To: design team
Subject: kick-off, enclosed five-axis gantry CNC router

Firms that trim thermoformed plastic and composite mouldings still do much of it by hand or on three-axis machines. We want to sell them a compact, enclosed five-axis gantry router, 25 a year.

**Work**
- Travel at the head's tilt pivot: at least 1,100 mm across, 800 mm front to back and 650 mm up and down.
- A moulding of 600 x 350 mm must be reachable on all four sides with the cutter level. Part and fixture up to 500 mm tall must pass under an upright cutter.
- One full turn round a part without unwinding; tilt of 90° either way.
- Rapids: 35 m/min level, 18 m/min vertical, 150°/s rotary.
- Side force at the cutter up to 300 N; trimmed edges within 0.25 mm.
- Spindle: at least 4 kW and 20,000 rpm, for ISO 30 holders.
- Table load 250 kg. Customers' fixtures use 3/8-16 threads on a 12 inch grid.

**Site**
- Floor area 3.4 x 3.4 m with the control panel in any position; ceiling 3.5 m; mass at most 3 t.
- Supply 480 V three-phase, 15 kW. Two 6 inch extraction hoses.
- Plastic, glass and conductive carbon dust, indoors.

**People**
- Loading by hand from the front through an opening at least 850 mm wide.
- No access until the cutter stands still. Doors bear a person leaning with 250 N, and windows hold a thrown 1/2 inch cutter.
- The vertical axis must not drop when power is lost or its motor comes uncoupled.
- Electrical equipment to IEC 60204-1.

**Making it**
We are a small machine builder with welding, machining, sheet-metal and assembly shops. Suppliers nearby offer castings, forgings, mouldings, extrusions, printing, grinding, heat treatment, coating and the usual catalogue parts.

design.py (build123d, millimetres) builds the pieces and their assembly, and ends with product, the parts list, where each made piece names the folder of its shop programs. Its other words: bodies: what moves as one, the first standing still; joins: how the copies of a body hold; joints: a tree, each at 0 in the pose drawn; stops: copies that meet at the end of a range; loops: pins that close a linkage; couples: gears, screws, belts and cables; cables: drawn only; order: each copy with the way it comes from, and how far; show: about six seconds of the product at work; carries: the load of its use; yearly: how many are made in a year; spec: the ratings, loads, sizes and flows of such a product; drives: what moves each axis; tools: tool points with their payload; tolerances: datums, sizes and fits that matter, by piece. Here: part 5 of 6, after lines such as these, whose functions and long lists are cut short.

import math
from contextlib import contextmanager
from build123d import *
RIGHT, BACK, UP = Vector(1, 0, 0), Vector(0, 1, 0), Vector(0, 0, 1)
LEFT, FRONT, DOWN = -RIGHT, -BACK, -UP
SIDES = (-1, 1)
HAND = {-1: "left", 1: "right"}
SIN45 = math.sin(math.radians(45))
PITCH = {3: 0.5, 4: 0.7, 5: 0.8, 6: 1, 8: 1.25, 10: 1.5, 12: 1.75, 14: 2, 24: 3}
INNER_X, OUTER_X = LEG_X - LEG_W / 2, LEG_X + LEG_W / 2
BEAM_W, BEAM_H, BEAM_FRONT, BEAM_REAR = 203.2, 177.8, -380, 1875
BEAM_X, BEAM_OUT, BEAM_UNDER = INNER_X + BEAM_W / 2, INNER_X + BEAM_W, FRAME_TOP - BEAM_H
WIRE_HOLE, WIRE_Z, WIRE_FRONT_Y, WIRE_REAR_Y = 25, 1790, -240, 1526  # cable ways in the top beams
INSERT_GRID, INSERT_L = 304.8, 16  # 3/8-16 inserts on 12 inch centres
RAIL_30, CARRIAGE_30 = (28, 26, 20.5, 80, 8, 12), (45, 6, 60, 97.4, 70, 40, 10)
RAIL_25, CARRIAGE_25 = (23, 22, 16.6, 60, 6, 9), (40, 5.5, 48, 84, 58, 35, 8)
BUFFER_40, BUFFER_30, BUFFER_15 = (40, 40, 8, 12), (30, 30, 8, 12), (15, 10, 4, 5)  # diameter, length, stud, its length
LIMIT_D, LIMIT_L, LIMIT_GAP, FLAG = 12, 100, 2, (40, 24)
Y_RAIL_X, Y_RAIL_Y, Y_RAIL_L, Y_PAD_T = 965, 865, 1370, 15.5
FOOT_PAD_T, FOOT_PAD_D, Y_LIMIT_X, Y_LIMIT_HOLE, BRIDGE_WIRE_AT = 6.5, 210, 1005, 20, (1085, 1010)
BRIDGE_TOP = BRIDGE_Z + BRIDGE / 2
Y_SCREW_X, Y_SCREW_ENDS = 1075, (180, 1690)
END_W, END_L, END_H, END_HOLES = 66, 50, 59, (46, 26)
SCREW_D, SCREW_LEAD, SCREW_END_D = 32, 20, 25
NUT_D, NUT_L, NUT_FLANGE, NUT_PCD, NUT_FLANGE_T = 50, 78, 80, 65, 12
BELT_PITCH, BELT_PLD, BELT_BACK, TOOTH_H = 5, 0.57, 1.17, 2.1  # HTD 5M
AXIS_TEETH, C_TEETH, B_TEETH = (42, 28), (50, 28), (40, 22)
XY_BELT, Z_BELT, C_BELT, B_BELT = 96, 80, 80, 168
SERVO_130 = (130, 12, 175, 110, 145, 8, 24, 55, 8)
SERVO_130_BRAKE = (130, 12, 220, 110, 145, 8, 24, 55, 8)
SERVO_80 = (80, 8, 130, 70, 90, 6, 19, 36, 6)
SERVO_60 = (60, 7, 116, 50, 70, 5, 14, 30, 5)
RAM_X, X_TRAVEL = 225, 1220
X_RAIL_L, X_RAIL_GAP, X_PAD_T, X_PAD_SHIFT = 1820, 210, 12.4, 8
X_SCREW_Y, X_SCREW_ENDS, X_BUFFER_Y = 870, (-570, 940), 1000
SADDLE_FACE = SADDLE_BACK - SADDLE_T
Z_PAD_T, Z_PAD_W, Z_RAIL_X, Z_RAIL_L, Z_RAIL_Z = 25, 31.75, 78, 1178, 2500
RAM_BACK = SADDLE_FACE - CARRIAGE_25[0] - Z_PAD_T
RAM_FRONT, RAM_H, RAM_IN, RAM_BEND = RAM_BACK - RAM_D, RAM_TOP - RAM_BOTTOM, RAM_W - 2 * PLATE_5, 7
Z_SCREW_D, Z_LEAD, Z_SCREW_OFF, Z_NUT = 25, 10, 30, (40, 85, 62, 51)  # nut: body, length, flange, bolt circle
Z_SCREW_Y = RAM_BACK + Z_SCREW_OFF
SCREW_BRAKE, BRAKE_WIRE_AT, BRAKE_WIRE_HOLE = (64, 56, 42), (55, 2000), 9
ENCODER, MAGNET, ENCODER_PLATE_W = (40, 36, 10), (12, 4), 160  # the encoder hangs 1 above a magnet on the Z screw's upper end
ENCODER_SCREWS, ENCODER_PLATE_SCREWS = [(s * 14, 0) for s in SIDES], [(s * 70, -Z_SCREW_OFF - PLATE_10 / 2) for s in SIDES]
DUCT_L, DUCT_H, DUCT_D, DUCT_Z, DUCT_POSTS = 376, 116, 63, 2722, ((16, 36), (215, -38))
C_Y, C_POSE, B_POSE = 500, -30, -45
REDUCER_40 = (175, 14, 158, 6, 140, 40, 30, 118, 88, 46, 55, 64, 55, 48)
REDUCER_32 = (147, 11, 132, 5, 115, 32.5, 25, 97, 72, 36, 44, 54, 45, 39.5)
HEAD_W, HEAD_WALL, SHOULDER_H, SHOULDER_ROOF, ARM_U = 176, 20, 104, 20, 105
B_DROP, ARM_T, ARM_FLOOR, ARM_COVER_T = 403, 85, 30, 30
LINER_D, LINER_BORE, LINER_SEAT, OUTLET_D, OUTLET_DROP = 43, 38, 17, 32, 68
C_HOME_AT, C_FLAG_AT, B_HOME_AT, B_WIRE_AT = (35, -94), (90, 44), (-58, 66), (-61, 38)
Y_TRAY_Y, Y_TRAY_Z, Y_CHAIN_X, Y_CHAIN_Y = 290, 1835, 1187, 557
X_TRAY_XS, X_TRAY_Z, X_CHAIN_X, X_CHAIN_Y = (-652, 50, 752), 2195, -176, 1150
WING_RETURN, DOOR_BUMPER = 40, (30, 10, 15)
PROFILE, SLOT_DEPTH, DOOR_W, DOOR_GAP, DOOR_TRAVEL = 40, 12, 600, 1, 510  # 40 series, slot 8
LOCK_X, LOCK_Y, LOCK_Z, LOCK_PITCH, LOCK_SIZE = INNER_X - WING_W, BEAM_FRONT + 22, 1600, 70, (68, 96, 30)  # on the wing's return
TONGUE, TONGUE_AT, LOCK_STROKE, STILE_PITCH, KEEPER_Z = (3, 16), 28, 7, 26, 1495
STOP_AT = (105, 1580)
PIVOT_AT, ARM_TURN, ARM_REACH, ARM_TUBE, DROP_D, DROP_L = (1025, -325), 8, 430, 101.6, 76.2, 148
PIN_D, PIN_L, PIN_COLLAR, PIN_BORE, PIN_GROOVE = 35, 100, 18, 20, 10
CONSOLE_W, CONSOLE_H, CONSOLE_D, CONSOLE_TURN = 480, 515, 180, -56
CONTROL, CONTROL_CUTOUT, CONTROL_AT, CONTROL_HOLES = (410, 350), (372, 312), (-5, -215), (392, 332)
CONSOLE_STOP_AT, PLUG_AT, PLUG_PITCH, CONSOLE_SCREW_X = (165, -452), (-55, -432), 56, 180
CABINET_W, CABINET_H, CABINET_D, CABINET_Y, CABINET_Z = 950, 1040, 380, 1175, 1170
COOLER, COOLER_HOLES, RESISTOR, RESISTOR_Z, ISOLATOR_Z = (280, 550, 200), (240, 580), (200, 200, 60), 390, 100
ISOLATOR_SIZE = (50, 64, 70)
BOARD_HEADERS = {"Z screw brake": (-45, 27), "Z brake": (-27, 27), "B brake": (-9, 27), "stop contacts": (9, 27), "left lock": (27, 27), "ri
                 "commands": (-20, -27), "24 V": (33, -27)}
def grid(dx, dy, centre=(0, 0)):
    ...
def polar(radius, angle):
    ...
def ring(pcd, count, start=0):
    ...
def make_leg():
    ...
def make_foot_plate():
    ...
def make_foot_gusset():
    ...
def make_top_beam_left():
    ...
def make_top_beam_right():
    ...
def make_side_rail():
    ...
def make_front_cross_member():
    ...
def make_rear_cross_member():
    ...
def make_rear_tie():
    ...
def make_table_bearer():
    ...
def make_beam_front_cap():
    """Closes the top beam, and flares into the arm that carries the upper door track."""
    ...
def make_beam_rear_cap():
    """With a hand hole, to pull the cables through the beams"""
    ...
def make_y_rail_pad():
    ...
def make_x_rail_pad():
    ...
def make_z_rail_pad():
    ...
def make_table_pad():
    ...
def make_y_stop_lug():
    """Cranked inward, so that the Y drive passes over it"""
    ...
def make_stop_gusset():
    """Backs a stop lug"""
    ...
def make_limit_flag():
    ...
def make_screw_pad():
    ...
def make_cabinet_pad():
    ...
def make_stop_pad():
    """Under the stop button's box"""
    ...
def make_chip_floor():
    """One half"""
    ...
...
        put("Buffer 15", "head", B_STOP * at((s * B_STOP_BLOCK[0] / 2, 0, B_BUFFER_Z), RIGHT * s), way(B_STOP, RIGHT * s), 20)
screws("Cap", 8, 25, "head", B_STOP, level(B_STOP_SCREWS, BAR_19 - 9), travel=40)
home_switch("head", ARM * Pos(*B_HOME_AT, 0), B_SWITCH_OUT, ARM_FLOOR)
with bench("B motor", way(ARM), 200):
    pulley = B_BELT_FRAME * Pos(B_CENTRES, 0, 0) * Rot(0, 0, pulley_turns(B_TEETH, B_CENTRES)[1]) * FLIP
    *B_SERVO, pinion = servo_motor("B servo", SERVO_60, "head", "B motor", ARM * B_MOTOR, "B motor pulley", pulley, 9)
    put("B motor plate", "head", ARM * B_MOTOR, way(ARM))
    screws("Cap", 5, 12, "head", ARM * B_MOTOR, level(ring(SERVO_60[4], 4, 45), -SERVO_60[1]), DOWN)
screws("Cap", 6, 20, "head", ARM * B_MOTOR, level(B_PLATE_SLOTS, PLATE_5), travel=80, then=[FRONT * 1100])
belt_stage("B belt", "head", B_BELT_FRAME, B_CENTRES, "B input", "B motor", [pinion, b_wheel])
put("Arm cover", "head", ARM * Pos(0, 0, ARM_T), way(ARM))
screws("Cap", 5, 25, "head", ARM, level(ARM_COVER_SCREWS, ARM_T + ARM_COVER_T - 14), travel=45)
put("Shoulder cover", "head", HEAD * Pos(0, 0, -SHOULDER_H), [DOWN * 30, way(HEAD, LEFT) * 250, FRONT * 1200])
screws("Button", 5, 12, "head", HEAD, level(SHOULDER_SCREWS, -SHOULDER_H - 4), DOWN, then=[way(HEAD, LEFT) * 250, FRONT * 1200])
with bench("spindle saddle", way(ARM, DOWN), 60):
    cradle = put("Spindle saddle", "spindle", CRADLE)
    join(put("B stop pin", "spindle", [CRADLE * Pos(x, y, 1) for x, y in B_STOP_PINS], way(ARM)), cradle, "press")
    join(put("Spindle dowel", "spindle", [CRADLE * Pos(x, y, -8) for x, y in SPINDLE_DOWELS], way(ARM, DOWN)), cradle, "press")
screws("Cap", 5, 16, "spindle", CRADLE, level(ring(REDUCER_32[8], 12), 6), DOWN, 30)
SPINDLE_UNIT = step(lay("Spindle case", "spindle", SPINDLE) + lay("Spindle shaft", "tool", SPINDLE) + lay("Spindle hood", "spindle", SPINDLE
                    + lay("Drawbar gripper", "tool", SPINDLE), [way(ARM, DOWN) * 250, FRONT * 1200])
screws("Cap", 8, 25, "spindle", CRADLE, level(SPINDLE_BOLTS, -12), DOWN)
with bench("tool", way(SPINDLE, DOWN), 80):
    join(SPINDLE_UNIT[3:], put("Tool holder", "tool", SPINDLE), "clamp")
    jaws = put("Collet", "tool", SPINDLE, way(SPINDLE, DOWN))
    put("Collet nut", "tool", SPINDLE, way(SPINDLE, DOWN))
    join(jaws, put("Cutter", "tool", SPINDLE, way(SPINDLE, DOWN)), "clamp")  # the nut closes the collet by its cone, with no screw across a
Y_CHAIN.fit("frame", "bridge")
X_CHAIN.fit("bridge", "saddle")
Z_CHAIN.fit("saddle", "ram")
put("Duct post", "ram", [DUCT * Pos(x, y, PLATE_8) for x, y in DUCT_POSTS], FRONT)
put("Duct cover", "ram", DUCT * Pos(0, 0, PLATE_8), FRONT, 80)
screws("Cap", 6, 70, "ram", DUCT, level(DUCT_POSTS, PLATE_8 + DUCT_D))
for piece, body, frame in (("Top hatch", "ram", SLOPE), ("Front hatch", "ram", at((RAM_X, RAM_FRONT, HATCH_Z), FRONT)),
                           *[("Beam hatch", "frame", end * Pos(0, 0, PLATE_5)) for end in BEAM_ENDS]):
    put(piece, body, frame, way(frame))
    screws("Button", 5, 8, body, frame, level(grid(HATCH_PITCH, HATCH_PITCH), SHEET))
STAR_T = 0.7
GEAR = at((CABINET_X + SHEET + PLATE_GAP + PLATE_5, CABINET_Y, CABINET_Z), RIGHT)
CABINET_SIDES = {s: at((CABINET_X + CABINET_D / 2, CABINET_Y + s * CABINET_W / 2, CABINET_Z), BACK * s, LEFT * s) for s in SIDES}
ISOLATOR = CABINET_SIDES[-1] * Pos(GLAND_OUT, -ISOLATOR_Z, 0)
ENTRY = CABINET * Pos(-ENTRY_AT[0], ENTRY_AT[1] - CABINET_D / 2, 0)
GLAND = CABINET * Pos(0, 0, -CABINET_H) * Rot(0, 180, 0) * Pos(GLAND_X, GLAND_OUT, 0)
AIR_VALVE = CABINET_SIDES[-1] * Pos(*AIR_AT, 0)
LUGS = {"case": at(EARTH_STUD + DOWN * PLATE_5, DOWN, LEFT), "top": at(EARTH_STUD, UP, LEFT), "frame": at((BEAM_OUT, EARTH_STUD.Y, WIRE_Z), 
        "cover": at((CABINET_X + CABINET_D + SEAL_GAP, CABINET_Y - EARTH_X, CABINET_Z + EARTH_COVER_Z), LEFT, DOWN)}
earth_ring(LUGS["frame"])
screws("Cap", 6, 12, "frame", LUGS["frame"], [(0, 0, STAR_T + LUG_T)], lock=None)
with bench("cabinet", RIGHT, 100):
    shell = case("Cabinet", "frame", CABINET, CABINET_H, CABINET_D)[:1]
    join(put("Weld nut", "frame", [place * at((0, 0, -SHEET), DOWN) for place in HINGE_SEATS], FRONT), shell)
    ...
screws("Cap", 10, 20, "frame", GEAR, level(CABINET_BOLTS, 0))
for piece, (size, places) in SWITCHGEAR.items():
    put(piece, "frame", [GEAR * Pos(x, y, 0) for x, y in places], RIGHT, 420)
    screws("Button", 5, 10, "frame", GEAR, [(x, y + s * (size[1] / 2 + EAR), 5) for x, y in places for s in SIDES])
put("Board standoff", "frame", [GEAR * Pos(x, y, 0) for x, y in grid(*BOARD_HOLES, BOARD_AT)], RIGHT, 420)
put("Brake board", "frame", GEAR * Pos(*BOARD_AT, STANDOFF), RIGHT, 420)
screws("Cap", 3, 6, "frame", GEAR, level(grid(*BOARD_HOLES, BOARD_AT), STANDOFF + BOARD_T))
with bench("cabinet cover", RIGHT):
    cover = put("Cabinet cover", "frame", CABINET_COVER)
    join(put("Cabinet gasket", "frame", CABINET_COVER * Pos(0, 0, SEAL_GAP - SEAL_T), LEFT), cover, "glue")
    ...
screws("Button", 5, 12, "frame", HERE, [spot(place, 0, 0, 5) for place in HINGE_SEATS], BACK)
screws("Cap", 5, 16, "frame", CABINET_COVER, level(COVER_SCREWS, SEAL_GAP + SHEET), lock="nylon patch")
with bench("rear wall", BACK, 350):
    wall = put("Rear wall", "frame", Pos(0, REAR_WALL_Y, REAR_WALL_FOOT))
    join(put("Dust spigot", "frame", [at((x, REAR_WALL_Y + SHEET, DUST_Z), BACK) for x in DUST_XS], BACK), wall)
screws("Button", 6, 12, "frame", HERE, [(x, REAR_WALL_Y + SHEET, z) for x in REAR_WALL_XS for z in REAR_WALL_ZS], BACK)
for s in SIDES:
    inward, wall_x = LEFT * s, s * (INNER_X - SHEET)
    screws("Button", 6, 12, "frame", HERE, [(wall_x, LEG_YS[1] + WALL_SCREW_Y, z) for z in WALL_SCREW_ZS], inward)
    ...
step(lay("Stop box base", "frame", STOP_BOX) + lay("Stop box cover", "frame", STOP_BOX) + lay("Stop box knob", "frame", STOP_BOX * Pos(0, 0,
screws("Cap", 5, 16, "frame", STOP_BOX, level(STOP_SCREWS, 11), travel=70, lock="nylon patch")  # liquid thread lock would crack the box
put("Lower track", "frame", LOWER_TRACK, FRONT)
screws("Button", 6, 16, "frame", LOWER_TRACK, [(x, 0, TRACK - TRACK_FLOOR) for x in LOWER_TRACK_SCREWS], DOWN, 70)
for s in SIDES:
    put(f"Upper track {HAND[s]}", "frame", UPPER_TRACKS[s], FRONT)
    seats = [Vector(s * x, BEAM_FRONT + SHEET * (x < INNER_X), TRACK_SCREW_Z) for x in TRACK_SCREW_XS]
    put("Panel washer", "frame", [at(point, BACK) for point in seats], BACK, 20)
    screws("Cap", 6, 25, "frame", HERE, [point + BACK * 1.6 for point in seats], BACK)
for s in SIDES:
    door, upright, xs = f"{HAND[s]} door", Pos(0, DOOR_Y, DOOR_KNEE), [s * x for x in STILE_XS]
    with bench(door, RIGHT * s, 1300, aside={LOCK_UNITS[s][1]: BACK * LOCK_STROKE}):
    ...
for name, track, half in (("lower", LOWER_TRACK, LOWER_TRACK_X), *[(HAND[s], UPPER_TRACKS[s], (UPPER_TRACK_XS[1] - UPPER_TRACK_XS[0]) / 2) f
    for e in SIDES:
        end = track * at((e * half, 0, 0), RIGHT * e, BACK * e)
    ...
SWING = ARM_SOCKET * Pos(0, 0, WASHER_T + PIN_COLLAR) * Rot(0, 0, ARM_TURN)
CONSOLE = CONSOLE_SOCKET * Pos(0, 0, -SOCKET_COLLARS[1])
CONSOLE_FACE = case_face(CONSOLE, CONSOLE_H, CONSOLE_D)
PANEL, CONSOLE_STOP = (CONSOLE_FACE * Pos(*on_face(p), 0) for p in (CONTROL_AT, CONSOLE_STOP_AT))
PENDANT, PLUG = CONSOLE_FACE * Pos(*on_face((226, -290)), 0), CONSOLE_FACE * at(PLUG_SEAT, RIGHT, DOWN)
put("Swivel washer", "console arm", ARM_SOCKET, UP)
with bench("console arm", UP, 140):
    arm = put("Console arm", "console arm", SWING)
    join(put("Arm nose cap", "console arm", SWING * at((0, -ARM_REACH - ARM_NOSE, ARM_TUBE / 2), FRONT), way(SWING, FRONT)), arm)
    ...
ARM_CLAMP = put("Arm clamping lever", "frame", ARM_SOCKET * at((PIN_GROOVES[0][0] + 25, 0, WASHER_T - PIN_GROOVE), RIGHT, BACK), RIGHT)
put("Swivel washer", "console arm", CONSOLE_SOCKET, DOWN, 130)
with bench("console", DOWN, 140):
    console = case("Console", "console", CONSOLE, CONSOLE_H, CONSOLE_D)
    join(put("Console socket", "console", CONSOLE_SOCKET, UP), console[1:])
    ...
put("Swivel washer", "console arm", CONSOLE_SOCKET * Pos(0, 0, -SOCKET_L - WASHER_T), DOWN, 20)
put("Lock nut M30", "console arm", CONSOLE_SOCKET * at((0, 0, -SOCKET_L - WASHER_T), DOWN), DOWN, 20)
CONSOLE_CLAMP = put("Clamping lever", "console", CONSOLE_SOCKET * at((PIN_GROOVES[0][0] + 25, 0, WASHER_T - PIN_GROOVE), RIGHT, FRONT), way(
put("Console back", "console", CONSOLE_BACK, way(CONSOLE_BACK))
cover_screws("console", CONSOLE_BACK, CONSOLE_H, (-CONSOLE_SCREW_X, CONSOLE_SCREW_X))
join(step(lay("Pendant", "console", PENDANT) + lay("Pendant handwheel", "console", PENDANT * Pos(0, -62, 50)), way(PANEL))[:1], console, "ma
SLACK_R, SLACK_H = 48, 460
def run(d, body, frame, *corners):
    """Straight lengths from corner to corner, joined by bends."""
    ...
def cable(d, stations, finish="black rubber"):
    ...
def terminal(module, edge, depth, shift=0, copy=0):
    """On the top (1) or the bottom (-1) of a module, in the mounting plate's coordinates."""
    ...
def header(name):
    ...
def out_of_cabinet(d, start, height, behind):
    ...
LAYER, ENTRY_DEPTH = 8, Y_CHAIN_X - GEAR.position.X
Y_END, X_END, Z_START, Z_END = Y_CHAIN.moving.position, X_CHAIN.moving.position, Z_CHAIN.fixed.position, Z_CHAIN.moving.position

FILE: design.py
def to_bridge(d, w, h, module, shift=0, copy=0):
    """From a module, the brake board or the air valve through the Y chain, in the lane w across it and the layer h."""
    rise = run(d, "frame", Y_CHAIN.fixed, (Y_CHAIN_Y - ENTRY.position.Y - h, w, -100), (Y_CHAIN_Y - ENTRY.position.Y - h, w, h), (-90, w, h))
    if module == "Air valve":
        start, end = spot(AIR_VALVE, AIR_OUTLET), rise[0][1]
        lead = run(d, "frame", HERE, start, (end.X, start.Y, end.Z - 40), end + DOWN * 40, end + DOWN * 10)
    elif module in BOARD_HEADERS:
        pad = header(module)
        start = Vector(pad.X, pad.Y + 30, ENTRY_DEPTH + w)
        lead = run(d, "frame", GEAR, pad, (pad.X, pad.Y, start.Z), start)[:-1] + out_of_cabinet(d, start, 10 + h, h)
    else:
        start = terminal(module, 1, ENTRY_DEPTH + w, shift, copy)
        lead = out_of_cabinet(d, start, (420 if start.Y > 0 else 10) + h, h)
    return lead + rise + Y_CHAIN.lane(w, h)


def to_saddle(d, w, h, *source):
    x, y, low, high = Y_CHAIN_X + w, X_CHAIN_Y + w, Y_END.Z - h, X_CHAIN.fixed.position.Z - h
    turn = run(d, "bridge", HERE, (x, Y_END.Y + 70, low), (x, Y_END.Y + 100, low), (x, 1030, high), (x, y, high), (X_CHAIN_X + 90, y, high))
    return to_bridge(d, w, h, *source) + turn + X_CHAIN.lane(-w, -h)


ARCH_Z = 2640


def over_saddle(d, w, h, *source):
    """The bundle arches over the saddle with a quarter twist."""
    x, y = X_END.X + 150, X_CHAIN_Y + w
    rise = run(d, "saddle", HERE, (X_END.X + 70, y, X_END.Z + h), (x - h, y, X_END.Z + h), (x - h, y, ARCH_Z + w), (x - h, 1060, ARCH_Z + w))
    twist = ["saddle", Vector((x + Z_START.X) / 2 + (w - h) * SIN45, 830, ARCH_Z + (w + h) * SIN45), Vector(-0.25, -1, 0).normalized()]
    return to_saddle(d, w, h, *source) + rise + [twist]


def to_ram(d, w, h, *source):
    """On through the Z chain; it ends just inside the ram's window."""
    x = Z_START.X + w
    fall = run(d, "saddle", HERE, (x, Z_START.Y + 70, ARCH_Z + h), (x, Z_START.Y - h, ARCH_Z + h), (x, Z_START.Y - h, Z_START.Z + 80))
    y, z = Z_END.Y + h, DUCT_Z + w
    duct = run(d, "ram", HERE, (x, y, Z_END.Z + 40), (x, y, z), (RAM_X + h, y, z), (RAM_X + h, RAM_FRONT + 20, z))
    return over_saddle(d, w, h, *source) + fall + Z_CHAIN.lane(w, h) + duct


def down_ram(d, w, h, *source):
    """Down the ram in two slack turns, which open and close as C turns."""
    x, y, z, top = RAM_X + h, C_Y + w, DUCT_Z + w, DUCT_Z - 80

    def coil(t):
        swell = math.sin(math.pi * t) ** 2
        return Vector(RAM_X, C_Y, top - SLACK_H * t) + Vector(h, w) * (1 + swell / 2) + Vector(polar(SLACK_R * swell, 720 * t))

    turns = [["ram", coil(k / 16), (coil(k / 16 + 0.001) - coil(k / 16 - 0.001)).normalized()] for k in range(1, 17)]
    return to_ram(d, w, h, *source) + run(d, "ram", HERE, (x, RAM_FRONT + 60, z), (x, y, z), (x, y, top)) + turns


def into_plug(d, body, servo, motor, *corners):
    """The last corner lies behind the motor's plug."""
    piece, copy = motor[0].rsplit("-", 1)
    frame = PLACES[piece][int(copy) - 1] * Pos(plug_spot(servo))
    return run(d, body, HERE, *corners, spot(frame, 0, 0, -60), frame.position)


# Servo cables: power, earth, encoder and brake in one sheath
MOTOR_D, SIGNAL_D, LANES = 10, 5, (-32.5, -19.5, -6.5, 6.5, 19.5, 32.5)
x, z = Y_CHAIN_X + LANES[0], Y_END.Z - LAYER
cable(MOTOR_D, to_bridge(MOTOR_D, LANES[0], LAYER, "Servo drive", 0, 1) + into_plug(MOTOR_D, "bridge", SERVO_130, Y_MOTORS[1], (x, Y_END.Y + 70, z), (x, 1380, z)))
x, y, tray = Y_CHAIN_X + LANES[5], X_CHAIN_Y + 62, X_TRAY_Z + 6
cable(MOTOR_D, to_bridge(MOTOR_D, LANES[5], LAYER, "Servo drive", 0, 2) + into_plug(
    MOTOR_D, "bridge", SERVO_130, Y_MOTORS[0], (x, Y_END.Y + 70, z), (x, Y_END.Y + 100, z), (x, 1030, tray), (x, y, tray), (-600, y, tray), (-760, y, tray + 36), (-760, 1380, tray + 16)))
y, z = X_CHAIN_Y + LANES[0], X_END.Z - LAYER
cable(MOTOR_D, to_saddle(MOTOR_D, LANES[0], -LAYER, "Servo drive", 0, 0) + into_plug(MOTOR_D, "saddle", SERVO_130, X_MOTOR, (X_END.X + 70, y, z), (710, y, z)))
x, z = RAM_X + LAYER, DUCT_Z + LANES[4]
cable(MOTOR_D, to_ram(MOTOR_D, LANES[4], LAYER, "Servo drive", 0, 4) + into_plug(MOTOR_D, "ram", SERVO_130_BRAKE, Z_MOTOR, (x, RAM_FRONT + 35, z), (x, RAM_FRONT + 55, z)))
x, y, plug = RAM_X - LAYER, C_Y + 40, spot(C_MOTOR_FRAME, plug_spot(SERVO_80))
cable(MOTOR_D, to_ram(MOTOR_D, LANES[4], -LAYER, "Servo drive", 0, 3)
      + into_plug(MOTOR_D, "ram", SERVO_80, C_MOTOR, (x, RAM_FRONT + 60, z), (x, y, z), (plug.X - 5, plug.Y, z - 180)))
x, z, switch = RAM_X + LAYER, DUCT_Z + LANES[1], spot(C_PLATE, *C_HOME_AT, SWITCH_L - C_SWITCH_OUT)
cable(SIGNAL_D, to_ram(SIGNAL_D, LANES[1], LAYER, "IO module") + run(SIGNAL_D, "ram", HERE, (x, RAM_FRONT + 30, z), (x, switch.Y, z), (switch.X, switch.Y, z - 150), switch))

# Thin leads lie between the two layers: the four limit switches, each to its own drive, and the brake on the Z screw
LEAD_D, BETWEEN = 4, (-37, -26, -13, 0, 13, 26, 37)
for s, w, drive in ((-1, BETWEEN[6], 2), (1, BETWEEN[0], 1)):
    x, y, z, end = Y_CHAIN_X + w, BRIDGE_WIRE_AT[1] - 4 * s, BRIDGE_TOP + 22, LIMIT_LEADS[s]
    cable(LEAD_D, to_bridge(LEAD_D, w, 0, "Servo drive", 18, drive) + run(
        LEAD_D, "bridge", HERE, (x, Y_END.Y + 70, Y_END.Z), (x, Y_END.Y + 88, Y_END.Z), (x, y, z), (BRIDGE_WIRE_AT[0], y, z), (BRIDGE_WIRE_AT[0], y, end.Z + 30), end + UP * 30, end))
for axis, w, drive, out in (("X", BETWEEN[1], 0, FRONT), ("Z", BETWEEN[2], 4, BACK)):
    x, y, z, end = Z_START.X + 25 + w, SADDLE_FACE - 45, ARCH_Z - 40, LIMIT_LEADS[axis]
    tail = end + out * 16
    cable(LEAD_D, over_saddle(LEAD_D, w, 0, "Servo drive", 18, drive) + run(
        LEAD_D, "saddle", HERE, (x - 25, y + 50, z), (x, y, z), *[(x, y, end.Z)] * (axis == "Z"), (x, tail.Y, end.Z), tail, end))

x, y, z, low = RAM_X + BRAKE_WIRE_AT[0], RAM_BACK - 34, DUCT_Z + BETWEEN[5], SCREW_BRAKE_Z - SCREW_BRAKE[2] / 2
cable(LEAD_D, to_ram(LEAD_D, BETWEEN[5], 0, "Z screw brake") + run(
    LEAD_D, "ram", HERE, (RAM_X, RAM_FRONT + 60, z), (RAM_X, C_Y + 50, z), (x, y, z - 60), (x, y, BRAKE_WIRE_AT[1]), (x, RAM_BACK + 18, BRAKE_WIRE_AT[1]),
    (x, RAM_BACK + 18, low), (RAM_X + SCREW_BRAKE[0] / 2, RAM_BACK + 18, low)))
# The Z screw's encoder: up in front of the Z motor, and back under the lid beside the belt
x, y, z, end = RAM_X - LAYER, RAM_FRONT + 146, DUCT_Z + LANES[5], spot(ENCODER_AT, -ENCODER[0] / 2, 0, -8)
cable(LEAD_D, to_ram(LEAD_D, LANES[5], -LAYER, "IO module") + run(
    LEAD_D, "ram", HERE, (x, RAM_FRONT + 30, z), (x, RAM_FRONT + 50, z), (end.X - 19, y, z + 65), (end.X - 19, y, end.Z), (end.X - 19, end.Y, end.Z), end))
start, end = Vector(RAM_X + Z_NUT[2] / 2, Z_SCREW_Y, GREASE_BLOCK.position.Z), spot(GREASE_BLOCK, -9, 0, 9)
cable(4, run(4, "saddle", HERE, start, start + RIGHT * 8, (start.X + 28, end.Y, end.Z), end), "white plastic")  # grease line to the Z nut

# The head's cables bear torsion, and pass the liner
LINER_MOUTH = LINER_L - SHOULDER_ROOF + 30
plug = Plane(HEAD).to_local_coords(spot(ARM * B_MOTOR, plug_spot(SERVO_60)))
cable(9, down_ram(9, LANES[2], LAYER, "Servo drive", 0, 5) + run(9, "head", HEAD, (8, plug.Y, LINER_MOUTH), (8, plug.Y, plug.Z), plug))
v, drop, u = *B_WIRE_AT, ARM_U + ARM_FLOOR + 27
cable(SIGNAL_D, down_ram(SIGNAL_D, LANES[3], LAYER, "IO module", 10) + run(
    SIGNAL_D, "head", HEAD, (11, 4, LINER_MOUTH), (11, 4, -88), (11, v, -88), (60, v, -drop), (u, v, -drop),
    (u, B_HOME_AT[0], B_HOME_AT[1] - B_DROP), (ARM_U + SWITCH_L - B_SWITCH_OUT, B_HOME_AT[0], B_HOME_AT[1] - B_DROP)))
# The spindle's power, air, drawbar sensors, encoder and fan: diameter, lane and layer, source, place in the liner, in the outlet and on the plug box, reach of the loop
for d, lane, source, liner, outlet, box, u in ((12, (LANES[2], -LAYER), ("Spindle inverter",), (-10, 3), (3, 5), (3, -10), -164),
                                               (8, (LANES[1], -LAYER), ("Air valve",), (-5, -8), (-8, -2), (-14, 0), -152),
                                               (6, (LANES[3], -LAYER), ("IO module", -10), (-7, 14), (10, -2), (6, 10), -152),
                                               (6, (BETWEEN[4], 0), ("Spindle inverter", 30), (2, 12), (5, -8), (-4, 12), -144),
                                               (4, (BETWEEN[3], 0), ("Power supply", -15), (1, 1), (-2, -10), (-12, 12), -142)):
    z = outlet[1] - OUTLET_DROP
    cable(d, down_ram(d, *lane, *source)
          + run(d, "head", HEAD, (*liner, LINER_MOUTH), (liner[0], outlet[0], z), (u, outlet[0], z), (u, outlet[0], -B_DROP / 2))
          + [["head", spot(HEAD, u, outlet[0], 56 - B_DROP), DOWN]] + run(d, "spindle", SPINDLE, (SPINDLE_PLUG - 14, *box), (SPINDLE_PLUG, *box)))

# Through the top beams: the console, the guard locks and the stop button
for side, start in ((-4.6, terminal("IO module", 1, ENTRY_DEPTH + 45, -24)), (4.6, terminal("Power supply", 1, ENTRY_DEPTH + 45))):  # field bus; 24 V
    x, y, low, high = PIVOT_AT[0] - side, ENTRY.position.Y - 24 + side, WIRE_Z - 30, ARM_TUBE / 2 - 10
    cable(8, out_of_cabinet(8, start, side - 40, side - 24)
          + run(8, "frame", HERE, (Y_CHAIN_X + 45, y, WIRE_Z - 50), (Y_CHAIN_X + 45, y, WIRE_Z), (x, y, WIRE_Z), (x, PIVOT_AT[1], low), (x, PIVOT_AT[1], low + 40))
          + run(8, "console arm", SWING, (-side, 0, -20), (-side, 0, high), (-side, -ARM_REACH, high), (-side, -ARM_REACH, -DROP_L - PIN_L))
          + run(8, "console", CONSOLE, (-side, 0, -80), (-side, 0, CONTROL_AT[1]), (-side, 50 - CONSOLE_D / 2, CONTROL_AT[1])))
# The console's stop button has a lead of its own to the safety relay, with both channels
beside, y, stop = 6.3, ENTRY.position.Y - 24, Plane(CONSOLE).to_local_coords(spot(CONSOLE_STOP, 0, 0, -45))
x, z = Y_CHAIN_X + 45 - beside, WIRE_Z - beside
cable(SIGNAL_D, out_of_cabinet(SIGNAL_D, terminal("Safety relay", 1, ENTRY_DEPTH + 45 - beside, -12), -40, -24)
      + run(SIGNAL_D, "frame", HERE, (x, y, WIRE_Z - 50), (x, y, z), (PIVOT_AT[0], y, z), (PIVOT_AT[0], PIVOT_AT[1] - beside, low - beside), (PIVOT_AT[0], PIVOT_AT[1] - beside, low + 40))
      + run(SIGNAL_D, "console arm", SWING, (0, -beside, -20), (0, -beside, high - beside), (0, beside - ARM_REACH, high - beside), (0, beside - ARM_REACH, -DROP_L - PIN_L))
      + run(SIGNAL_D, "console", CONSOLE, (0, beside, -80), (0, beside, stop.Z), (stop.X, beside, stop.Z), stop))


def to_lock(side, z):
    x, lock_x, behind = side * (INNER_X - 28), side * (LOCK_X - LOCK_SIZE[2] / 2), BEAM_FRONT + WING_RETURN + 6
    return [(side * (BEAM_X - 40), WIRE_FRONT_Y, z), (x, WIRE_FRONT_Y, z), (x, behind, z), (lock_x, behind, z), (lock_x, behind, LOCK_Z + LOCK_SIZE[1] / 2)]


for k in (-1, 0, 1):
    x, y, z, inside, stop_x = Y_CHAIN_X + 13 * k, ENTRY.position.Y + 24, WIRE_Z + 6.5 * k, BEAM_X + 40, -OUTER_X - 20
    over = [(inside, WIRE_REAR_Y, z), (40 - BEAM_X, WIRE_REAR_Y, z)]
    rest = {1: [(inside, 400, z), (BEAM_X - 40, 0, z)] + to_lock(1, z), 0: over + to_lock(-1, z),
            -1: over + [(stop_x, STOP_AT[0], z), (stop_x, STOP_AT[0], STOP_AT[1] + 40)]}[k]
    cable(6, out_of_cabinet(6, terminal("Safety relay", 1, ENTRY_DEPTH + 13 * k), 36, 24) + run(6, "frame", HERE, (x, y, WIRE_Z - 50), (x, y, z), (inside, y, z), *rest))

# In the console, and the pendant's cord
x, y = on_face(CONSOLE_STOP_AT)
panel_y = on_face(CONTROL_AT)[1]
cable(8, run(8, "console", CONSOLE_FACE, PLUG_SEAT, PLUG_SEAT + LEFT * 34, (x + 40, PLUG_SEAT.Y, -100), (x - 50, panel_y - 110, -100), (x - 50, panel_y - 110, -50)))
start, end, CORD_Z = spot(PENDANT, 0, -110, 32), spot(PLUG, 0, -22, 82), 500
middle, across_loop = (start + end) / 2, Vector(end.X - start.X, end.Y - start.Y, 0).normalized()
bight = Vector(middle.X, middle.Y, CORD_Z) + across_loop * 14
cable(16, [["console", start, DOWN], ["console", bight + UP * 110 - across_loop * 52, DOWN], ["console", bight + UP * 52 - across_loop * 52, DOWN], ["console", bight, across_loop],
           ["console", bight + UP * 52 + across_loop * 52, UP], ["console", end, UP]])


# In the cabinet
def jumper(d, start, end, height, finish="black rubber"):
    cable(d, run(d, "frame", GEAR, start, (start.X, height, start.Z), (end.X, height, end.Z), end), finish)


def board_lead(name, height, end):
    start = header(name)
    cable(4, run(4, "frame", GEAR, start, (start.X, start.Y, end.Z), (start.X, height, end.Z), (end.X, height, end.Z), end), "blue plastic")


gear = Plane(GEAR).to_local_coords
mains, isolator = gear(spot(GLAND, 0, 0, 28)), gear(spot(ISOLATOR, 0, 0, -40))
cable(16, [["frame", spot(GEAR, p), UP] for p in (mains, mains + BACK * 80, isolator + FRONT * 70, isolator + FRONT * ISOLATOR_SIZE[1] / 2)])
start, end = terminal("IO module", -1, 120, -10), gear(AIR_VALVE.position)
cable(SIGNAL_D, run(SIGNAL_D, "frame", GEAR, start, (start.X, end.Y, end.Z), end), "blue plastic")
breaker = terminal("Circuit breaker", 1, 100)
cable(12, run(12, "frame", GEAR, isolator + BACK * ISOLATOR_SIZE[1] / 2, (isolator.X, 40, isolator.Z), (breaker.X, 40, isolator.Z), (breaker.X, 40, breaker.Z), breaker))
jumper(12, terminal("Circuit breaker", -1, 60), terminal("Line filter", -1, 60), -280)
jumper(12, terminal("Line filter", 1, 60), terminal("Contactor", 1, 60), 15)
jumper(12, terminal("Contactor", 1, 100), terminal("DC bus supply", -1, 100), 40)
jumper(12, terminal("Circuit breaker", -1, 90), terminal("Auxiliary breaker", 1, 90), -250)
jumper(8, terminal("Auxiliary breaker", -1, 85, 10), terminal("Power supply", -1, 85, -10), -425)
start = terminal("Auxiliary breaker", -1, 108)
cable(8, run(8, "frame", GEAR, start, (start.X, -430, start.Z), (410, -430, 185), (410, -180, 185), (CABINET_W / 2, -180, 185)))  # cooler
# Earth, 6 mm2: from the supply's core at the isolator to the terminal, and on to case, frame and cover
EARTH, lug_ends = "green plastic", {name: gear(spot(lug, LUG_END + UP * STAR_T)) for name, lug in LUGS.items()}
start, end = isolator + DOWN * ISOLATOR_SIZE[0] / 2, terminal("Earth terminal", 1, 35, -12)
cable(5, run(5, "frame", GEAR, start, (start.X, start.Y, end.Z), (end.X, start.Y, end.Z), end), EARTH)
start, end = terminal("Earth terminal", 1, 20), lug_ends["case"]
cable(5, run(5, "frame", GEAR, start, (end.X, end.Y, start.Z), end), EARTH)
start, end = lug_ends["top"], lug_ends["frame"]
cable(5, run(5, "frame", GEAR, start, (start.X, start.Y, end.Z), end), EARTH)
jumper(5, terminal("Earth terminal", -1, 30), lug_ends["cover"], -470, EARTH)
start, end = terminal("DC bus supply", 1, 180), gear(spot(CABINET_SIDES[-1], 0, RESISTOR_Z, 0))
cable(8, run(8, "frame", GEAR, start, (start.X, end.Y, start.Z), end))
start, end = terminal("Contactor", 1, 25, -15), end + FRONT * 7  # the resistor's thermal switch, in the contactor's coil circuit
cable(LEAD_D, run(LEAD_D, "frame", GEAR, start, (start.X, 50, start.Z), (-315, 50, start.Z), (-315, end.Y, end.Z), end), "blue plastic")
DRIVE_ROW = [("Spindle inverter", 0), *[("Servo drive", k) for k in range(6)], ("DC bus supply", 0)]
for k, pair in enumerate(zip(DRIVE_ROW, DRIVE_ROW[1:])):
    for d, depth, finish in ((8, 130, "orange plastic"), (SIGNAL_D, 165, "blue plastic")):  # the DC bus; 24 V, field bus and safe torque off
        jumper(d, *[terminal(module, -1, depth + 14 * (k % 2), 0, copy) for module, copy in pair], 60, finish)
for a, b, height in ((("Power supply", -1, 110), ("Safety relay", -1, 110, 10), -225), (("Safety relay", -1, 110, -10), ("IO module", -1, 110, 10), -215),
                     (("Safety relay", -1, 70), ("Contactor", -1, 70), -245), (("Safety relay", 1, 135), ("Servo drive", -1, 110, 0, 1), 28),
                     (("Safety relay", 1, 146, -16), ("Spindle inverter", -1, 146, 30), 32)):
    jumper(SIGNAL_D, terminal(*a), terminal(*b), height, "blue plastic")
board_lead("24 V", -215, terminal("Power supply", -1, 40))
board_lead("commands", -230, terminal("IO module", -1, 50))
board_lead("Z brake", 30, terminal("Servo drive", -1, 40, 0, 4))
board_lead("B brake", 20, terminal("Servo drive", -1, 34, 0, 5))
board_lead("stop contacts", -60, terminal("Safety relay", 1, 28, 12))
board_lead("left lock", -50, terminal("Safety relay", 1, 40))
board_lead("right lock", -40, terminal("Safety relay", 1, 55))


# ---------------------------------------------------------------- what each piece is

STEEL, C45, ALU, PROFILE_ALU = "mild steel S235", "steel C45", "aluminium 6061-T6", "aluminium 6063-T6"
BLUE, YELLOW, GOLD, BLACK, BRIGHT = "#c4d5e4 paint", "#ecc832 paint", "#d3c290 anodised aluminium", "black paint", "aluminium"
MADE = {
    (STEEL, BLUE): """Leg, Foot plate, Foot gusset, Top beam left, Top beam right, Side rail, Front cross member, Rear cross member, Rear tie, Table bearer, Beam front cap,
        Beam rear cap, Y rail pad, X rail pad, Z rail pad, Table pad,
        Y stop lug, Screw pad, Cabinet pad, Stop pad, Chip floor, Bridge foot left, Bridge foot right,
        Bridge tube, Bridge rib, Drive pad, Foot pad, X stop lug, Stop gusset, Limit flag, Chain tray, Chain shelf, Saddle, Saddle bracket, Saddle brace, Bracket box,
        Ram front, Ram side, Ram back, Ram slope, Ram lid, Ram flange, Z block pad, Motor cleat,
        Duct back, Duct cover, Side wall, Rear wall, Dust spigot, Wing left, Wing right, Arm socket, Console socket, Console arm, Arm tail cap, Drop tube,
        Console shell, Console top, Console bottom, Console back, Cabinet shell, Cabinet top, Cabinet bottom, Cabinet cover""",
    ("structural steel S355", BLUE): "Swivel pin",
    (STEEL, BLACK): "Bridge cap, Chain angle",
    (STEEL, "#7c8290 paint"): "Arm nose cap",
    (STEEL, "zinc steel"): "Bearing cap, Z bearing cap, Z motor plate, B motor plate, B stop block, Knee strap, Door keeper, Mounting plate",
    (C45, "blackened steel"): "Nut hub",
    (ALU, BRIGHT): """Table, Screw end block, Drive housing, Motor mount, Z nut block, Z stop bar, Z bearing block, Duct post, C motor mount, Spindle saddle,
        Roller block, Roller spacer, Encoder plate""",
    (ALU, BLUE): "C plate",
    (ALU, YELLOW): "Head shoulder, Head arm, Arm cover",
    (PROFILE_ALU, GOLD): "Inner stile, Outer stile, Door strut, Glazing bar, Panel bar, Upper track left, Upper track right, Lower track",
    ("PA12", YELLOW): "Shoulder cover",
    ("PA12", "black plastic"): "Belt guard, Nut guard",
    ("PC", "clear"): "Side pane, Wing pane, Door pane",
    ("ABS", "black plastic"): "Door panel",
    ("acetal (POM)", "black plastic"): "Track cap, Cable liner",
    ("FR4", "green plastic"): "Brake board",
}


def thread(male, d, start, end, pitch=None):
    return {"male": male, "d": d, "pitch": pitch or PITCH[d], "from": start, "to": end}


def tapped(d, spots, z0, z1):
    return [thread(False, d, (x, y, z0), (x, y, z1)) for x, y in spots]


def axial(male, d, z0, z1, pitch=None):
    return [thread(male, d, (0, 0, z0), (0, 0, z1), pitch)]


def bought(name, material, finish, grams, threads=None, **words):
    return {"bought": name, "material": material, "finish": finish, "grams": grams, **({"threads": threads} if threads else {}), **words}


def guide_pieces(axis, size, rail, carriage, length, load, rail_kg_m, grams):
    name = f"profile rail and carriage {size}, standard, {length} long, {load} kN, with grease nipple"
    return {f"{axis} rail": bought(name, "bearing steel", "grey steel", round(rail_kg_m * length)),
            f"{axis} carriage": bought(name, "bearing steel", "blackened steel", grams, tapped(rail[4], grid(carriage[5], carriage[5]), carriage[0], carriage[0] - carriage[6]))}


def standing_screw_pieces(axis, ends):
    length = ends[1] - ends[0]
    name = f"ball screw and nut {SCREW_D} x {SCREW_LEAD}, thread {length} long, 28 kN"
    threads = axial(True, SCREW_D, 0.5, length, SCREW_LEAD) + axial(True, SCREW_END_D, -SCREW_END_L, 3 - END_L, 1.5) + axial(True, SCREW_END_D, length + END_L - 3, length + SCREW_END_L, 1.5)
    return {f"{axis} ball screw": bought(name, "bearing steel", "bright steel", round(5.9 * length + 480), threads),
            f"{axis} ball nut": bought(name, "bearing steel", "grey steel", 850, axial(False, SCREW_D, -NUT_FLANGE_T, NUT_L - NUT_FLANGE_T, SCREW_LEAD))}


def servo_pieces(piece, name, grams):
    return {f"{piece} case": bought(name, "aluminium", BLACK, round(0.72 * grams)), f"{piece} rotor": bought(name, "steel", "bright steel", round(0.28 * grams))}


def reducer_pieces(axis, reducer, name, grams):
    d, height, low = reducer[3], reducer[6], reducer[13]
    return {f"{axis} reducer housing": bought(name, "alloy steel", "blackened steel", grams[0]),
            f"{axis} reducer output": bought(name, "bearing steel", "bright steel", grams[1], tapped(d, ring(reducer[8], 12), height, height - 1.5 * d - 1)),
            f"{axis} reducer input": bought(name, "alloy steel", "bright steel", grams[2], tapped(4, ring(reducer[12], 6), -low, 5 - low))}


def pulley_piece(teeth, belt, bore, grams, key=None):
    """A stock pulley, which its supplier bores, keys and drills to order"""
    z, top = -belt / 2 - 2.5 - HUB_L / 2, bore / 2 + KEY_RISE.get(key, 0)
    name = f"timing pulley HTD 5M, {teeth} teeth, {belt} mm belt, bore {bore}"
    return bought(name, "steel", "grey steel", grams, key and [thread(False, 5, (top + 6, 0, z), (top + 0.3, 0, z))])


def belt_piece(count, width):
    return bought(f"timing belt HTD 5M, {width} wide, endless, {count * BELT_PITCH} long, {count} teeth", "rubber", "black rubber", round(0.017 * count * width), flexible=True)


def buffer_piece(buffer, joules, grams):
    d, length, stud, reach = buffer
    return bought(f"cellular polyurethane buffer {d} x {length}, {joules} J, stud M{stud}", "rubber", "black rubber", grams, axial(True, stud, 0, -reach))


def bearing_pieces(size, kind, grams):
    return {f"Bearing {size} {side} ring": bought(f"{kind} ball bearing {size}-2RS", "bearing steel", "bright steel", grams / 2) for side in ("inner", "outer")}


Z_SCREW_NAME = f"ball screw and nut {Z_SCREW_D} x {Z_LEAD}, thread {Z_THREAD_L} long, 29 kN"
SPINDLE_NAME = "electrospindle motor 380 V 4.5 kW, 3.6 N m, 24000 rpm, ISO 30 with spring drawbar, encoder, thermistor and 24 V fan"
CHAIN_NAME = "energy chain 100 x 50, pitch 67, with end brackets"
CONTROL_NAME = "CNC control panel 24 V 60 W with 11 inch LCD and keyboard"
STATION_NAME = "emergency stop station, 2 NC"
BUTTON_NAME = "emergency stop button 22 mm, 2 NC"
ISOLATOR_NAME = "rotary isolator switch 480 V 32 A, 3 poles, with earth terminal"
PENDANT_NAME = "handwheel pendant 24 V with holding magnet"
LOCK_NAME = "tongue-operated guard lock switch, spring locked, solenoid 24 V 8 W, door and lock contacts in two channels, holds 2000 N, ball latch 30 N"
BRAKE_NAME = "spring-applied brake 24 V 16 W, 4 N m, sealed, bore 17"
ENCODER_NAME = "bearingless magnetic encoder 24 V, 16 pulses a turn in two channels, with glue-on magnet in a steel cup"
HINGE_NAME = "cranked cabinet hinge 60"
LEVER_NAME = "adjustable clamping lever M8 x 25, 63 long"
PIECES = {
    **{name.strip(): {"folder": name.strip().lower().replace(" ", "_"), "material": material, "finish": finish} for (material, finish), names in MADE.items() for name in names.split(",")},
    "Top hatch": {"folder": "hatch", "material": STEEL, "finish": BLACK},
    "Front hatch": {"folder": "hatch", "material": STEEL, "finish": "#626266 paint"},
    "Beam hatch": {"folder": "hatch", "material": STEEL, "finish": BLUE},
    **{piece: {"bought": standard, **({"finish": "zinc steel"} if piece.startswith("Button") and "x30" not in piece else {})} for piece, standard in SCREW_KINDS.items()},
    "Nut M5": {"bought": "ISO4032 M5"},
    "Nut M6": {"bought": "ISO7040 M6"},
    "Nut M10": {"bought": "ISO4032 M10"},
    "Switch nut": {"bought": "ISO4035 M8x1"},
    "Wide washer M5": bought("large washer ISO7093 M5, 15 x 1", "steel", "blackened steel", 1.2),
    "Ring terminal": bought("bare ring terminal 6 mm2, M6", "copper, tinned", "tin", 2.1),
    "Washer M8": {"bought": "ISO7089 M8"},
    "Washer M10": {"bought": "ISO7089 M10"},
    "Panel washer": bought("wide washer 6.4 x 18 x 1.6", "steel", "blackened steel", 3),
    "Arm dowel": {"bought": "ISO2338 6x20"},
    "C flag pin": {"bought": "ISO2338 10x35"},
    "Side tape": bought("foam glazing tape 25 x 1, 2.8 m", "foam", "grey rubber", 40),
    "Wing tape": bought("foam glazing tape 25 x 1, 2 m", "foam", "grey rubber", 28),
    "Table seal": bought("self-adhesive foam strip 13 x 13, 4.7 m", "foam", "black rubber", 100),
    "Cabinet gasket": bought("self-adhesive foam gasket strip 14 x 6, 3.8 m", "foam", "black rubber", 40),
    "Cover spacer": bought("spacer 5.5 x 16 x 4", "steel", "zinc steel", 6),
    "Weld nut": bought("tab weld nut M5, 28 x 12", "mild steel", BLUE, 4, axial(False, 5, 0, 4)),
    "Hinge foot": bought(HINGE_NAME, "zinc", BLACK, 90),
    "Hinge leaf": bought(HINGE_NAME, "zinc", BLACK, 110),
    "Serrated washer": bought("serrated lock washer DIN 6798 A 6.4", "spring steel", "zinc steel", 0.4),
    "Spindle dowel": {"bought": "ISO2338 6x20"},
    "C plate dowel": bought("hardened dowel pin 8 m6 x 24, steel, ISO 8734", "hardened steel, 60 HRC", "ground steel", 9.5),
    "Swivel dowel": bought("hardened dowel pin 8 m6 x 24, steel, ISO 8734", "hardened steel, 60 HRC", "ground steel", 9.5),
    "B stop pin": {"bought": "ISO2338 12x35"},
    "Jack screw": bought("socket jack screw M24 x 30", "steel", "blackened steel", 85, axial(True, 24, 0, -30)),
    "Table insert": bought("key-locking insert 3/8-16 in M14", "stainless steel", "bright steel", 10, axial(True, 14, 0, INSERT_L)),
    **{f"Lock nut M{d}": bought(f"slotted shaft lock nut GUK M{d} x {pitch}, self-locking", "steel", "blackened steel", round(0.006 * (outer**2 - d**2) * h), axial(False, d, 0, h, pitch))
       for d, (outer, h, pitch) in LOCK_NUTS.items()},
    "Buffer 40": buffer_piece(BUFFER_40, 90, 50),
    "Buffer 30": buffer_piece(BUFFER_30, 37, 26),
    "Buffer 15": buffer_piece(BUFFER_15, 3, 3),
    **guide_pieces("Y", 30, RAIL_30, CARRIAGE_30, Y_RAIL_L, 38.7, 4.47, 880),
    **guide_pieces("X", 30, RAIL_30, CARRIAGE_30, X_RAIL_L, 38.7, 4.47, 880),
    **guide_pieces("Z", 25, RAIL_25, CARRIAGE_25, Z_RAIL_L, 26.5, 3.21, 510),
    **standing_screw_pieces("Y", Y_SCREW_ENDS),
    **standing_screw_pieces("X", X_SCREW_ENDS),
    "Z ball screw": bought(Z_SCREW_NAME, "bearing steel", "bright steel", 3950,
                           axial(True, Z_SCREW_D, -Z_THREAD_L, 0, Z_LEAD) + axial(True, 20, 22, 42, 1) + axial(True, 20, -Z_THREAD_L - 28, -Z_THREAD_L - 10, 1)),
    "Z ball nut": bought(Z_SCREW_NAME, "bearing steel", "grey steel", 572, axial(False, Z_SCREW_D, -NUT_FLANGE_T, Z_NUT[1] - NUT_FLANGE_T, Z_LEAD)),
    **bearing_pieces(7009, "angular contact", 250),
    **bearing_pieces(7004, "angular contact", 68),
    **bearing_pieces(6004, "deep groove", 68),
    "Hub key": bought("parallel key DIN 6885 A 6 x 6 x 25", "steel", "bright steel", 7),
    "Z screw key": bought("parallel key DIN 6885 A 5 x 5 x 25", "steel", "bright steel", 5),
    **servo_pieces("Axis servo", "AC servo motor 130 flange, 400 V 1.9 kW, 6 N m, 3000 rpm, absolute encoder", 7500),
    **servo_pieces("Z servo", "AC servo motor 130 flange, 400 V 1.9 kW, 6 N m, 3000 rpm, absolute encoder, spring brake 9 N m", 9200),
    **servo_pieces("C servo", "AC servo motor 80 flange, 400 V 750 W, 2.4 N m, 6000 rpm, absolute encoder", 2700),
    **servo_pieces("B servo", "AC servo motor 60 flange, 400 V 400 W, 1.27 N m, 6000 rpm, absolute encoder, spring brake 1.3 N m", 1600),
    **reducer_pieces("C", REDUCER_40, "hollow-shaft strain wave reducer size 40 with crossed roller bearing, 100 to 1, 265 N m", (5236, 1540, 660)),
    **reducer_pieces("B", REDUCER_32, "hollow-shaft strain wave reducer size 32, high torque, with crossed roller bearing, 100 to 1, 178 N m", (2950, 870, 380)),
    "Motor pulley": pulley_piece(AXIS_TEETH[1], 25, 24, 270, 8),
    "Hub pulley": pulley_piece(AXIS_TEETH[0], 25, 45, 440),
    "Z screw pulley": pulley_piece(AXIS_TEETH[0], 25, 17, 740, 5),
    "C motor pulley": pulley_piece(C_TEETH[1], 15, 19, 220, 6),
    "C input pulley": pulley_piece(C_TEETH[0], 15, 46, 320),
    "B motor pulley": pulley_piece(B_TEETH[1], 9, 14, 115, 5),
    "B input pulley": pulley_piece(B_TEETH[0], 9, 36, 160),
    "Axis belt": belt_piece(XY_BELT, 25),
    "Z belt": belt_piece(Z_BELT, 25),
    "C belt": belt_piece(C_BELT, 15),
    "B belt": belt_piece(B_BELT, 9),
    "Home switch": bought("inductive home switch M8 x 1, 24 V, range 2 mm", "brass", "nickel", 15, axial(True, 8, 0, SWITCH_L, 1)),
    "Limit switch": bought("inductive limit switch M12 x 1, 100 long, 24 V, normally closed, range 4 mm", "brass", "nickel", 55, axial(True, LIMIT_D, 0, LIMIT_L, 1)),
    "Limit switch nut": bought("thin nut M12 x 1", "brass", "nickel", 5, axial(False, LIMIT_D, 0, 4, 1)),
    "Grease block": bought("remote grease nipple block, one way", "aluminium", BRIGHT, 40),
    "Screw brake case": bought(BRAKE_NAME, "steel", "blackened steel", 700),
    "Screw brake rotor": bought(BRAKE_NAME, "steel", "bright steel", 110),
    "Screw encoder": bought(ENCODER_NAME, "aluminium", "black plastic", 40, tapped(4, ENCODER_SCREWS, 0, -8)),
    "Encoder magnet": bought(ENCODER_NAME, "steel", "nickel", 3),
    "Ram grommet": bought("rubber grommet sleeve 9 x 5", "rubber", "black rubber", 1),
    "Outlet grommet": bought("rubber grommet sleeve 32 x 27", "rubber", "black rubber", 8),
    "Beam grommet": bought("rubber grommet sleeve 25 x 21", "rubber", "black rubber", 3),
    "Door bumper": bought("rubber bumper 30 x 10 x 15, stud M4", "rubber", "black rubber", 7, axial(True, 4, 0, -TRACK_CAP_T)),
    "Hole plug": bought("blanking grommet 22", "rubber", "grey plastic", 4),
    "Spindle case": bought(SPINDLE_NAME, "aluminium", BRIGHT, 11000),
    "Spindle shaft": bought(SPINDLE_NAME, "alloy steel", "bright steel", 4200),
    "Spindle hood": bought(SPINDLE_NAME, "PA6", "black plastic", 300),
    "Tool holder": bought("collet chuck ISO 30, ER32, with pull stud", "alloy steel", "bright steel", 470, axial(True, 40, COLLET_Z + 2, COLLET_Z + 18, 1.5)),
    "Drawbar gripper": bought(SPINDLE_NAME, "spring steel", "blackened steel", 11, flexible=True),
    "Collet": bought("spring collet ER32, 12.7", "spring steel", "bright steel", 130),
    "Collet nut": bought("collet nut ER32, M40 x 1.5", "alloy steel", "bright steel", 140, axial(False, 40, COLLET_Z, COLLET_Z + 16, 1.5)),
    "Cutter": bought("carbide-tipped router bit 12.7", "tool steel", "bright steel", 62),
    "Chain link": bought(CHAIN_NAME, "PA6-GF30", "black plastic", 105),

    "Chain fixed end": bought(CHAIN_NAME, "PA6-GF30", "black plastic", 85),
    "Chain moving end": bought(CHAIN_NAME, "PA6-GF30", "black plastic", 80),
    "Servo drive": bought("digital servo drive 650 V DC, 6 A, 18 A peak, fused DC input, quick stop, limit input, safe torque off", "aluminium", "dark grey plastic", 2400),
    "Spindle inverter": bought("spindle inverter 650 V DC, 5.5 kW 13 A, fused DC input, encoder and thermistor inputs, safe torque off", "aluminium", "dark grey plastic", 4500),
    "DC bus supply": bought("DC bus supply 480 V to 650 V, 15 kW, with brake chopper", "aluminium", "dark grey plastic", 4800),
    "Circuit breaker": bought("circuit breaker 480 V 32 A, 3 poles", "PA6", "light grey plastic", 400),
    "Auxiliary breaker": bought("circuit breaker 480 V 6 A, 3 poles", "PA6", "light grey plastic", 400),
    "Earth terminal": bought("protective earth terminal block, 6 ways, 10 mm2", "brass", "green plastic", 150),
    "Line filter": bought("line filter 480 V 36 A", "aluminium", BRIGHT, 1500),
    "Contactor": bought("contactor 480 V 32 A, coil 24 V", "PA6", "light grey plastic", 600),
    "Power supply": bought("power supply 480 V to 24 V 480 W, four fused outputs", "aluminium", BRIGHT, 1300),
    "Safety relay": bought("safety relay 24 V, two channels, instant and 0.5 s delayed contacts 6 A, with standstill monitor", "PA6", "yellow plastic", 350),
    "IO module": bought("bus I/O module 24 V, 16 in, 16 out, two fast counter inputs", "PA6", "light grey plastic", 400),
    "Air valve": bought("filter regulator with solenoid valve 24 V, 6 bar", "aluminium", BRIGHT, 700),
    "Braking resistor": bought("braking resistor 33 ohm 500 W in a cage, with thermal switch", "steel", "dark grey paint", 2200),
    "Cabinet cooler": bought("cabinet air conditioner 480 V 500 W", "steel", "light grey paint", 24000),
    "Isolator": bought(ISOLATOR_NAME, "PA6", "black plastic", 150),
    "Isolator knob": bought(ISOLATOR_NAME, "PA6", "red plastic", 60),
    "Cable entry": bought("split cable entry frame", "PA6", "black plastic", 60),
    "Entry grommet": bought("slit multi-cable grommet with strain relief", "rubber", "black rubber", 70),
    "Supply gland": bought("cable gland M25 x 1.5", "PA6", "grey plastic", 20, axial(True, 25, 0, -12, 1.5)),
    "Gland nut": bought("lock nut M25 x 1.5", "PA6", "grey plastic", 4, axial(False, 25, 0, 6, 1.5)),
    "Board standoff": bought("hexagon standoff M3 x 10, male and female", "brass", "nickel", 2, axial(True, 3, 0, -6) + axial(False, 3, 10, 3)),
    "Guard lock": bought(LOCK_NAME, "PA6", "dark grey plastic", 380, tapped(5, [(0, s * LOCK_PITCH / 2) for s in SIDES], 0, -12)),
    "Lock bolt": bought(LOCK_NAME, "hardened steel", "bright steel", 18),
    "Lock tongue": bought("angled tongue for the guard lock", "stainless steel", "bright steel", 50),
    "Stop box base": bought(STATION_NAME, "PC", "black plastic", 110),
    "Stop box cover": bought(STATION_NAME, "PC", "yellow plastic", 70),
    "Stop box knob": bought(STATION_NAME, "PC", "red plastic", 30),
    "Console stop contacts": bought(BUTTON_NAME, "PA6", "black plastic", 45),
    "Console stop knob": bought(BUTTON_NAME, "PC", "red plastic", 30),
    "Glazing gasket": bought("glazing gasket strip for slot 8, pane 6", "rubber EPDM", "black rubber", 130, flexible=True),
    "Door roller": bought("track roller 8 x 35 x 11, ball bearing with nylon tyre", "PA6", "white plastic", 22),
    "Door handle": bought("bridge handle 117", "PA6-GF30", "black plastic", 60),
    "Swivel washer": bought("nylon thrust washer 35.5 x 49 x 2", "PA6", "white plastic", 2),
    "Clamping lever": bought(LEVER_NAME, "zinc", "black plastic", 70, axial(True, 8, 0, -25)),
    "Arm clamping lever": bought(LEVER_NAME, "zinc", "light grey plastic", 70, axial(True, 8, 0, -25)),
    "Control panel": bought(CONTROL_NAME, "aluminium", "#6f7c8a plastic", 5200),
    "Control screen": bought("bonded cover glass for an 11 inch screen", "glass", "#484a46 plastic", 200),
    "Control keypad": bought("self-adhesive key overlay for the CNC control", "PET", "#a3aab2 plastic", 90),
    "Control knob": bought("push-on knob 26 for a 6 mm shaft", "ABS", "black plastic", 7),
    "Pendant": bought(PENDANT_NAME, "ABS", "#a9adb0 plastic", 550),
    "Pendant handwheel": bought(PENDANT_NAME, "aluminium", "black plastic", 90),
    "Pendant plug": bought("heavy-duty connector, 16 poles, with hood", "zinc", "#33383e paint", 300),
}

TRIM = [(0, 0, -1, 30, 20), (1, -1, -2, 30, 45), (1, -2, -3, -105, 0), (0, -2, -3, -150, 0), (-1, -2, -3, -150, 0), (-2, -2, -3, -150, 0), (-3, -2, -3, -195, 0),
        (-3, -1, -3, -240, -25), (-3, 0, -3, -240, -45), (-3, 1, -3, -285, 0), (-2, 1, -3, -330, 0), (-1, 1, -2, -220, 60), (0, 1, -1, -110, 100), (0, 0, 0, 0, 0)]
SHOW = [{"move": {f"{hand} {part}": value for hand in HAND.values()}, "seconds": seconds}
        for part, value, seconds in (("lock", LOCK_STROKE, 0.1), ("door", DOOR_TRAVEL, 0.7), ("door", 0, 0.7), ("lock", 0, 0.1))]
for k, row in enumerate(TRIM):
    move = {"C": row[3], "B": row[4], "spindle": -360 * (k + 1)}
    for n, chain in enumerate((X_CHAIN, Y_CHAIN, Z_CHAIN)):
        move |= chain.pose(row[n], (min(r[n] for r in TRIM), max(r[n] for r in TRIM)))
    SHOW.append({"move": move, "seconds": 0.45, "steady": True})


def copies(piece, shape):
    return [place * shape for place in PLACES[piece]]


if __name__ == "__main__":
    assembly = Compound(children=[
        *copies("Foot plate", make_foot_plate()),  # Foot plate
        *copies("Leg", make_leg()),  # Leg
        *copies("Foot gusset", make_foot_gusset()),  # Foot gusset
        *copies("Side rail", make_side_rail()),  # Side rail
        *copies("Front cross member", make_front_cross_member()),  # Front cross member
        *copies("Rear cross member", make_rear_cross_member()),  # Rear cross member
        *copies("Table bearer", make_table_bearer()),  # Table bearer
        *copies("Table pad", make_table_pad()),  # Table pad
        *copies("Chip floor", make_chip_floor()),  # Chip floor
        *copies("Top beam left", make_top_beam_left()),  # Top beam left
        *copies("Top beam right", make_top_beam_right()),  # Top beam right
        *copies("Rear tie", make_rear_tie()),  # Rear tie
        *copies("Beam front cap", make_beam_front_cap()),  # Beam front cap
        *copies("Beam rear cap", make_beam_rear_cap()),  # Beam rear cap
        *copies("Y rail pad", make_y_rail_pad()),  # Y rail pad
        *copies("Screw pad", make_screw_pad()),  # Screw pad
        *copies("Cabinet pad", make_cabinet_pad()),  # Cabinet pad
        *copies("Stop pad", make_stop_pad()),  # Stop pad
        *copies("Y stop lug", make_y_stop_lug()),  # Y stop lug
        *copies("Stop gusset", make_stop_gusset()),  # Stop gusset
        *copies("Limit flag", make_limit_flag()),  # Limit flag
        *copies("Arm socket", make_arm_socket()),  # Arm socket
        *copies("Table", make_table()),  # Table
        *copies("Bridge foot left", make_bridge_foot_left()),  # Bridge foot left
        *copies("Bridge foot right", make_bridge_foot_right()),  # Bridge foot right
        *copies("Bridge tube", make_bridge_tube()),  # Bridge tube
        *copies("Bridge rib", make_bridge_rib()),  # Bridge rib
        *copies("X rail pad", make_x_rail_pad()),  # X rail pad
        *copies("Drive pad", make_drive_pad()),  # Drive pad
        *copies("Foot pad", make_foot_pad()),  # Foot pad
        *copies("X stop lug", make_x_stop_lug()),  # X stop lug
        *copies("Bridge cap", make_bridge_cap()),  # Bridge cap
        *copies("Chain angle", make_chain_angle()),  # Chain angle
        *copies("Chain tray", make_chain_tray()),  # Chain tray
        *copies("Drive housing", make_drive_housing()),  # Drive housing
        *copies("Bearing cap", make_bearing_cap()),  # Bearing cap
        *copies("Nut hub", make_nut_hub()),  # Nut hub
        *copies("Motor mount", make_motor_mount()),  # Motor mount
        *copies("Belt guard", make_belt_guard()),  # Belt guard
        *copies("Nut guard", make_nut_guard()),  # Nut guard
        *copies("Screw end block", make_screw_end_block()),  # Screw end block
        *copies("Ram front", make_ram_front()),  # Ram front
        *copies("Ram side", make_ram_side()),  # Ram side
        *copies("Ram flange", make_ram_flange()),  # Ram flange
        *copies("Motor cleat", make_motor_cleat()),  # Motor cleat
        *copies("Ram slope", make_ram_slope()),  # Ram slope
        *copies("Ram back", make_ram_back()),  # Ram back
        *copies("Z rail pad", make_z_rail_pad()),  # Z rail pad
        *copies("Z block pad", make_z_block_pad()),  # Z block pad
        *copies("Duct back", make_duct_back()),  # Duct back
        *copies("Z nut block", make_z_nut_block()),  # Z nut block
        *copies("Z stop bar", make_z_stop_bar()),  # Z stop bar
        *copies("Z bearing block", make_z_bearing_block()),  # Z bearing block
        *copies("Z bearing cap", make_z_bearing_cap()),  # Z bearing cap
        *copies("Saddle", make_saddle()),  # Saddle
        *copies("Saddle bracket", make_saddle_bracket()),  # Saddle bracket
        *copies("Saddle brace", make_saddle_brace()),  # Saddle brace
        *copies("Bracket box", make_bracket_box()),  # Bracket box
        *copies("Chain shelf", make_chain_shelf()),  # Chain shelf
        *copies("Z motor plate", make_z_motor_plate()),  # Z motor plate
        *copies("Encoder plate", make_encoder_plate()),  # Encoder plate
        *copies("Ram lid", make_ram_lid()),  # Ram lid
        *copies("C plate", make_c_plate()),  # C plate
        *copies("C motor mount", make_c_motor_mount()),  # C motor mount
        *copies("Head shoulder", make_head_shoulder()),  # Head shoulder
        *copies("Cable liner", make_cable_liner()),  # Cable liner
        *copies("Head arm", make_head_arm()),  # Head arm
        *copies("B stop block", make_b_stop_block()),  # B stop block
        *copies("B motor plate", make_b_motor_plate()),  # B motor plate
        *copies("Arm cover", make_arm_cover()),  # Arm cover
        *copies("Shoulder cover", make_shoulder_cover()),  # Shoulder cover
        *copies("Spindle saddle", make_spindle_saddle()),  # Spindle saddle
        *copies("Duct post", make_duct_post()),  # Duct post
        *copies("Duct cover", make_duct_cover()),  # Duct cover
        *copies("Top hatch", make_hatch()),  # Top hatch
        *copies("Front hatch", make_hatch()),  # Front hatch
        *copies("Beam hatch", make_hatch()),  # Beam hatch
        *copies("Cabinet shell", make_cabinet_shell()),  # Cabinet shell
        *copies("Cabinet top", make_cabinet_top()),  # Cabinet top
        *copies("Cabinet bottom", make_cabinet_bottom()),  # Cabinet bottom
        *copies("Mounting plate", make_mounting_plate()),  # Mounting plate
        *copies("Brake board", make_brake_board()),  # Brake board
        *copies("Cabinet cover", make_cabinet_cover()),  # Cabinet cover
        *copies("Rear wall", make_rear_wall()),  # Rear wall
        *copies("Dust spigot", make_dust_spigot()),  # Dust spigot
        *copies("Side wall", make_side_wall()),  # Side wall
        *copies("Side pane", make_side_pane()),  # Side pane
        *copies("Wing left", make_wing_left()),  # Wing left
        *copies("Wing pane", make_wing_pane()),  # Wing pane
        *copies("Wing right", make_wing_right()),  # Wing right
        *copies("Lower track", make_lower_track()),  # Lower track
        *copies("Upper track left", make_upper_track_left()),  # Upper track left
        *copies("Upper track right", make_upper_track_right()),  # Upper track right
        *copies("Inner stile", make_inner_stile()),  # Inner stile
        *copies("Panel bar", make_panel_bar()),  # Panel bar
        *copies("Glazing bar", make_glazing_bar()),  # Glazing bar
        *copies("Door pane", make_door_pane()),  # Door pane
        *copies("Outer stile", make_outer_stile()),  # Outer stile
        *copies("Door strut", make_door_strut()),  # Door strut
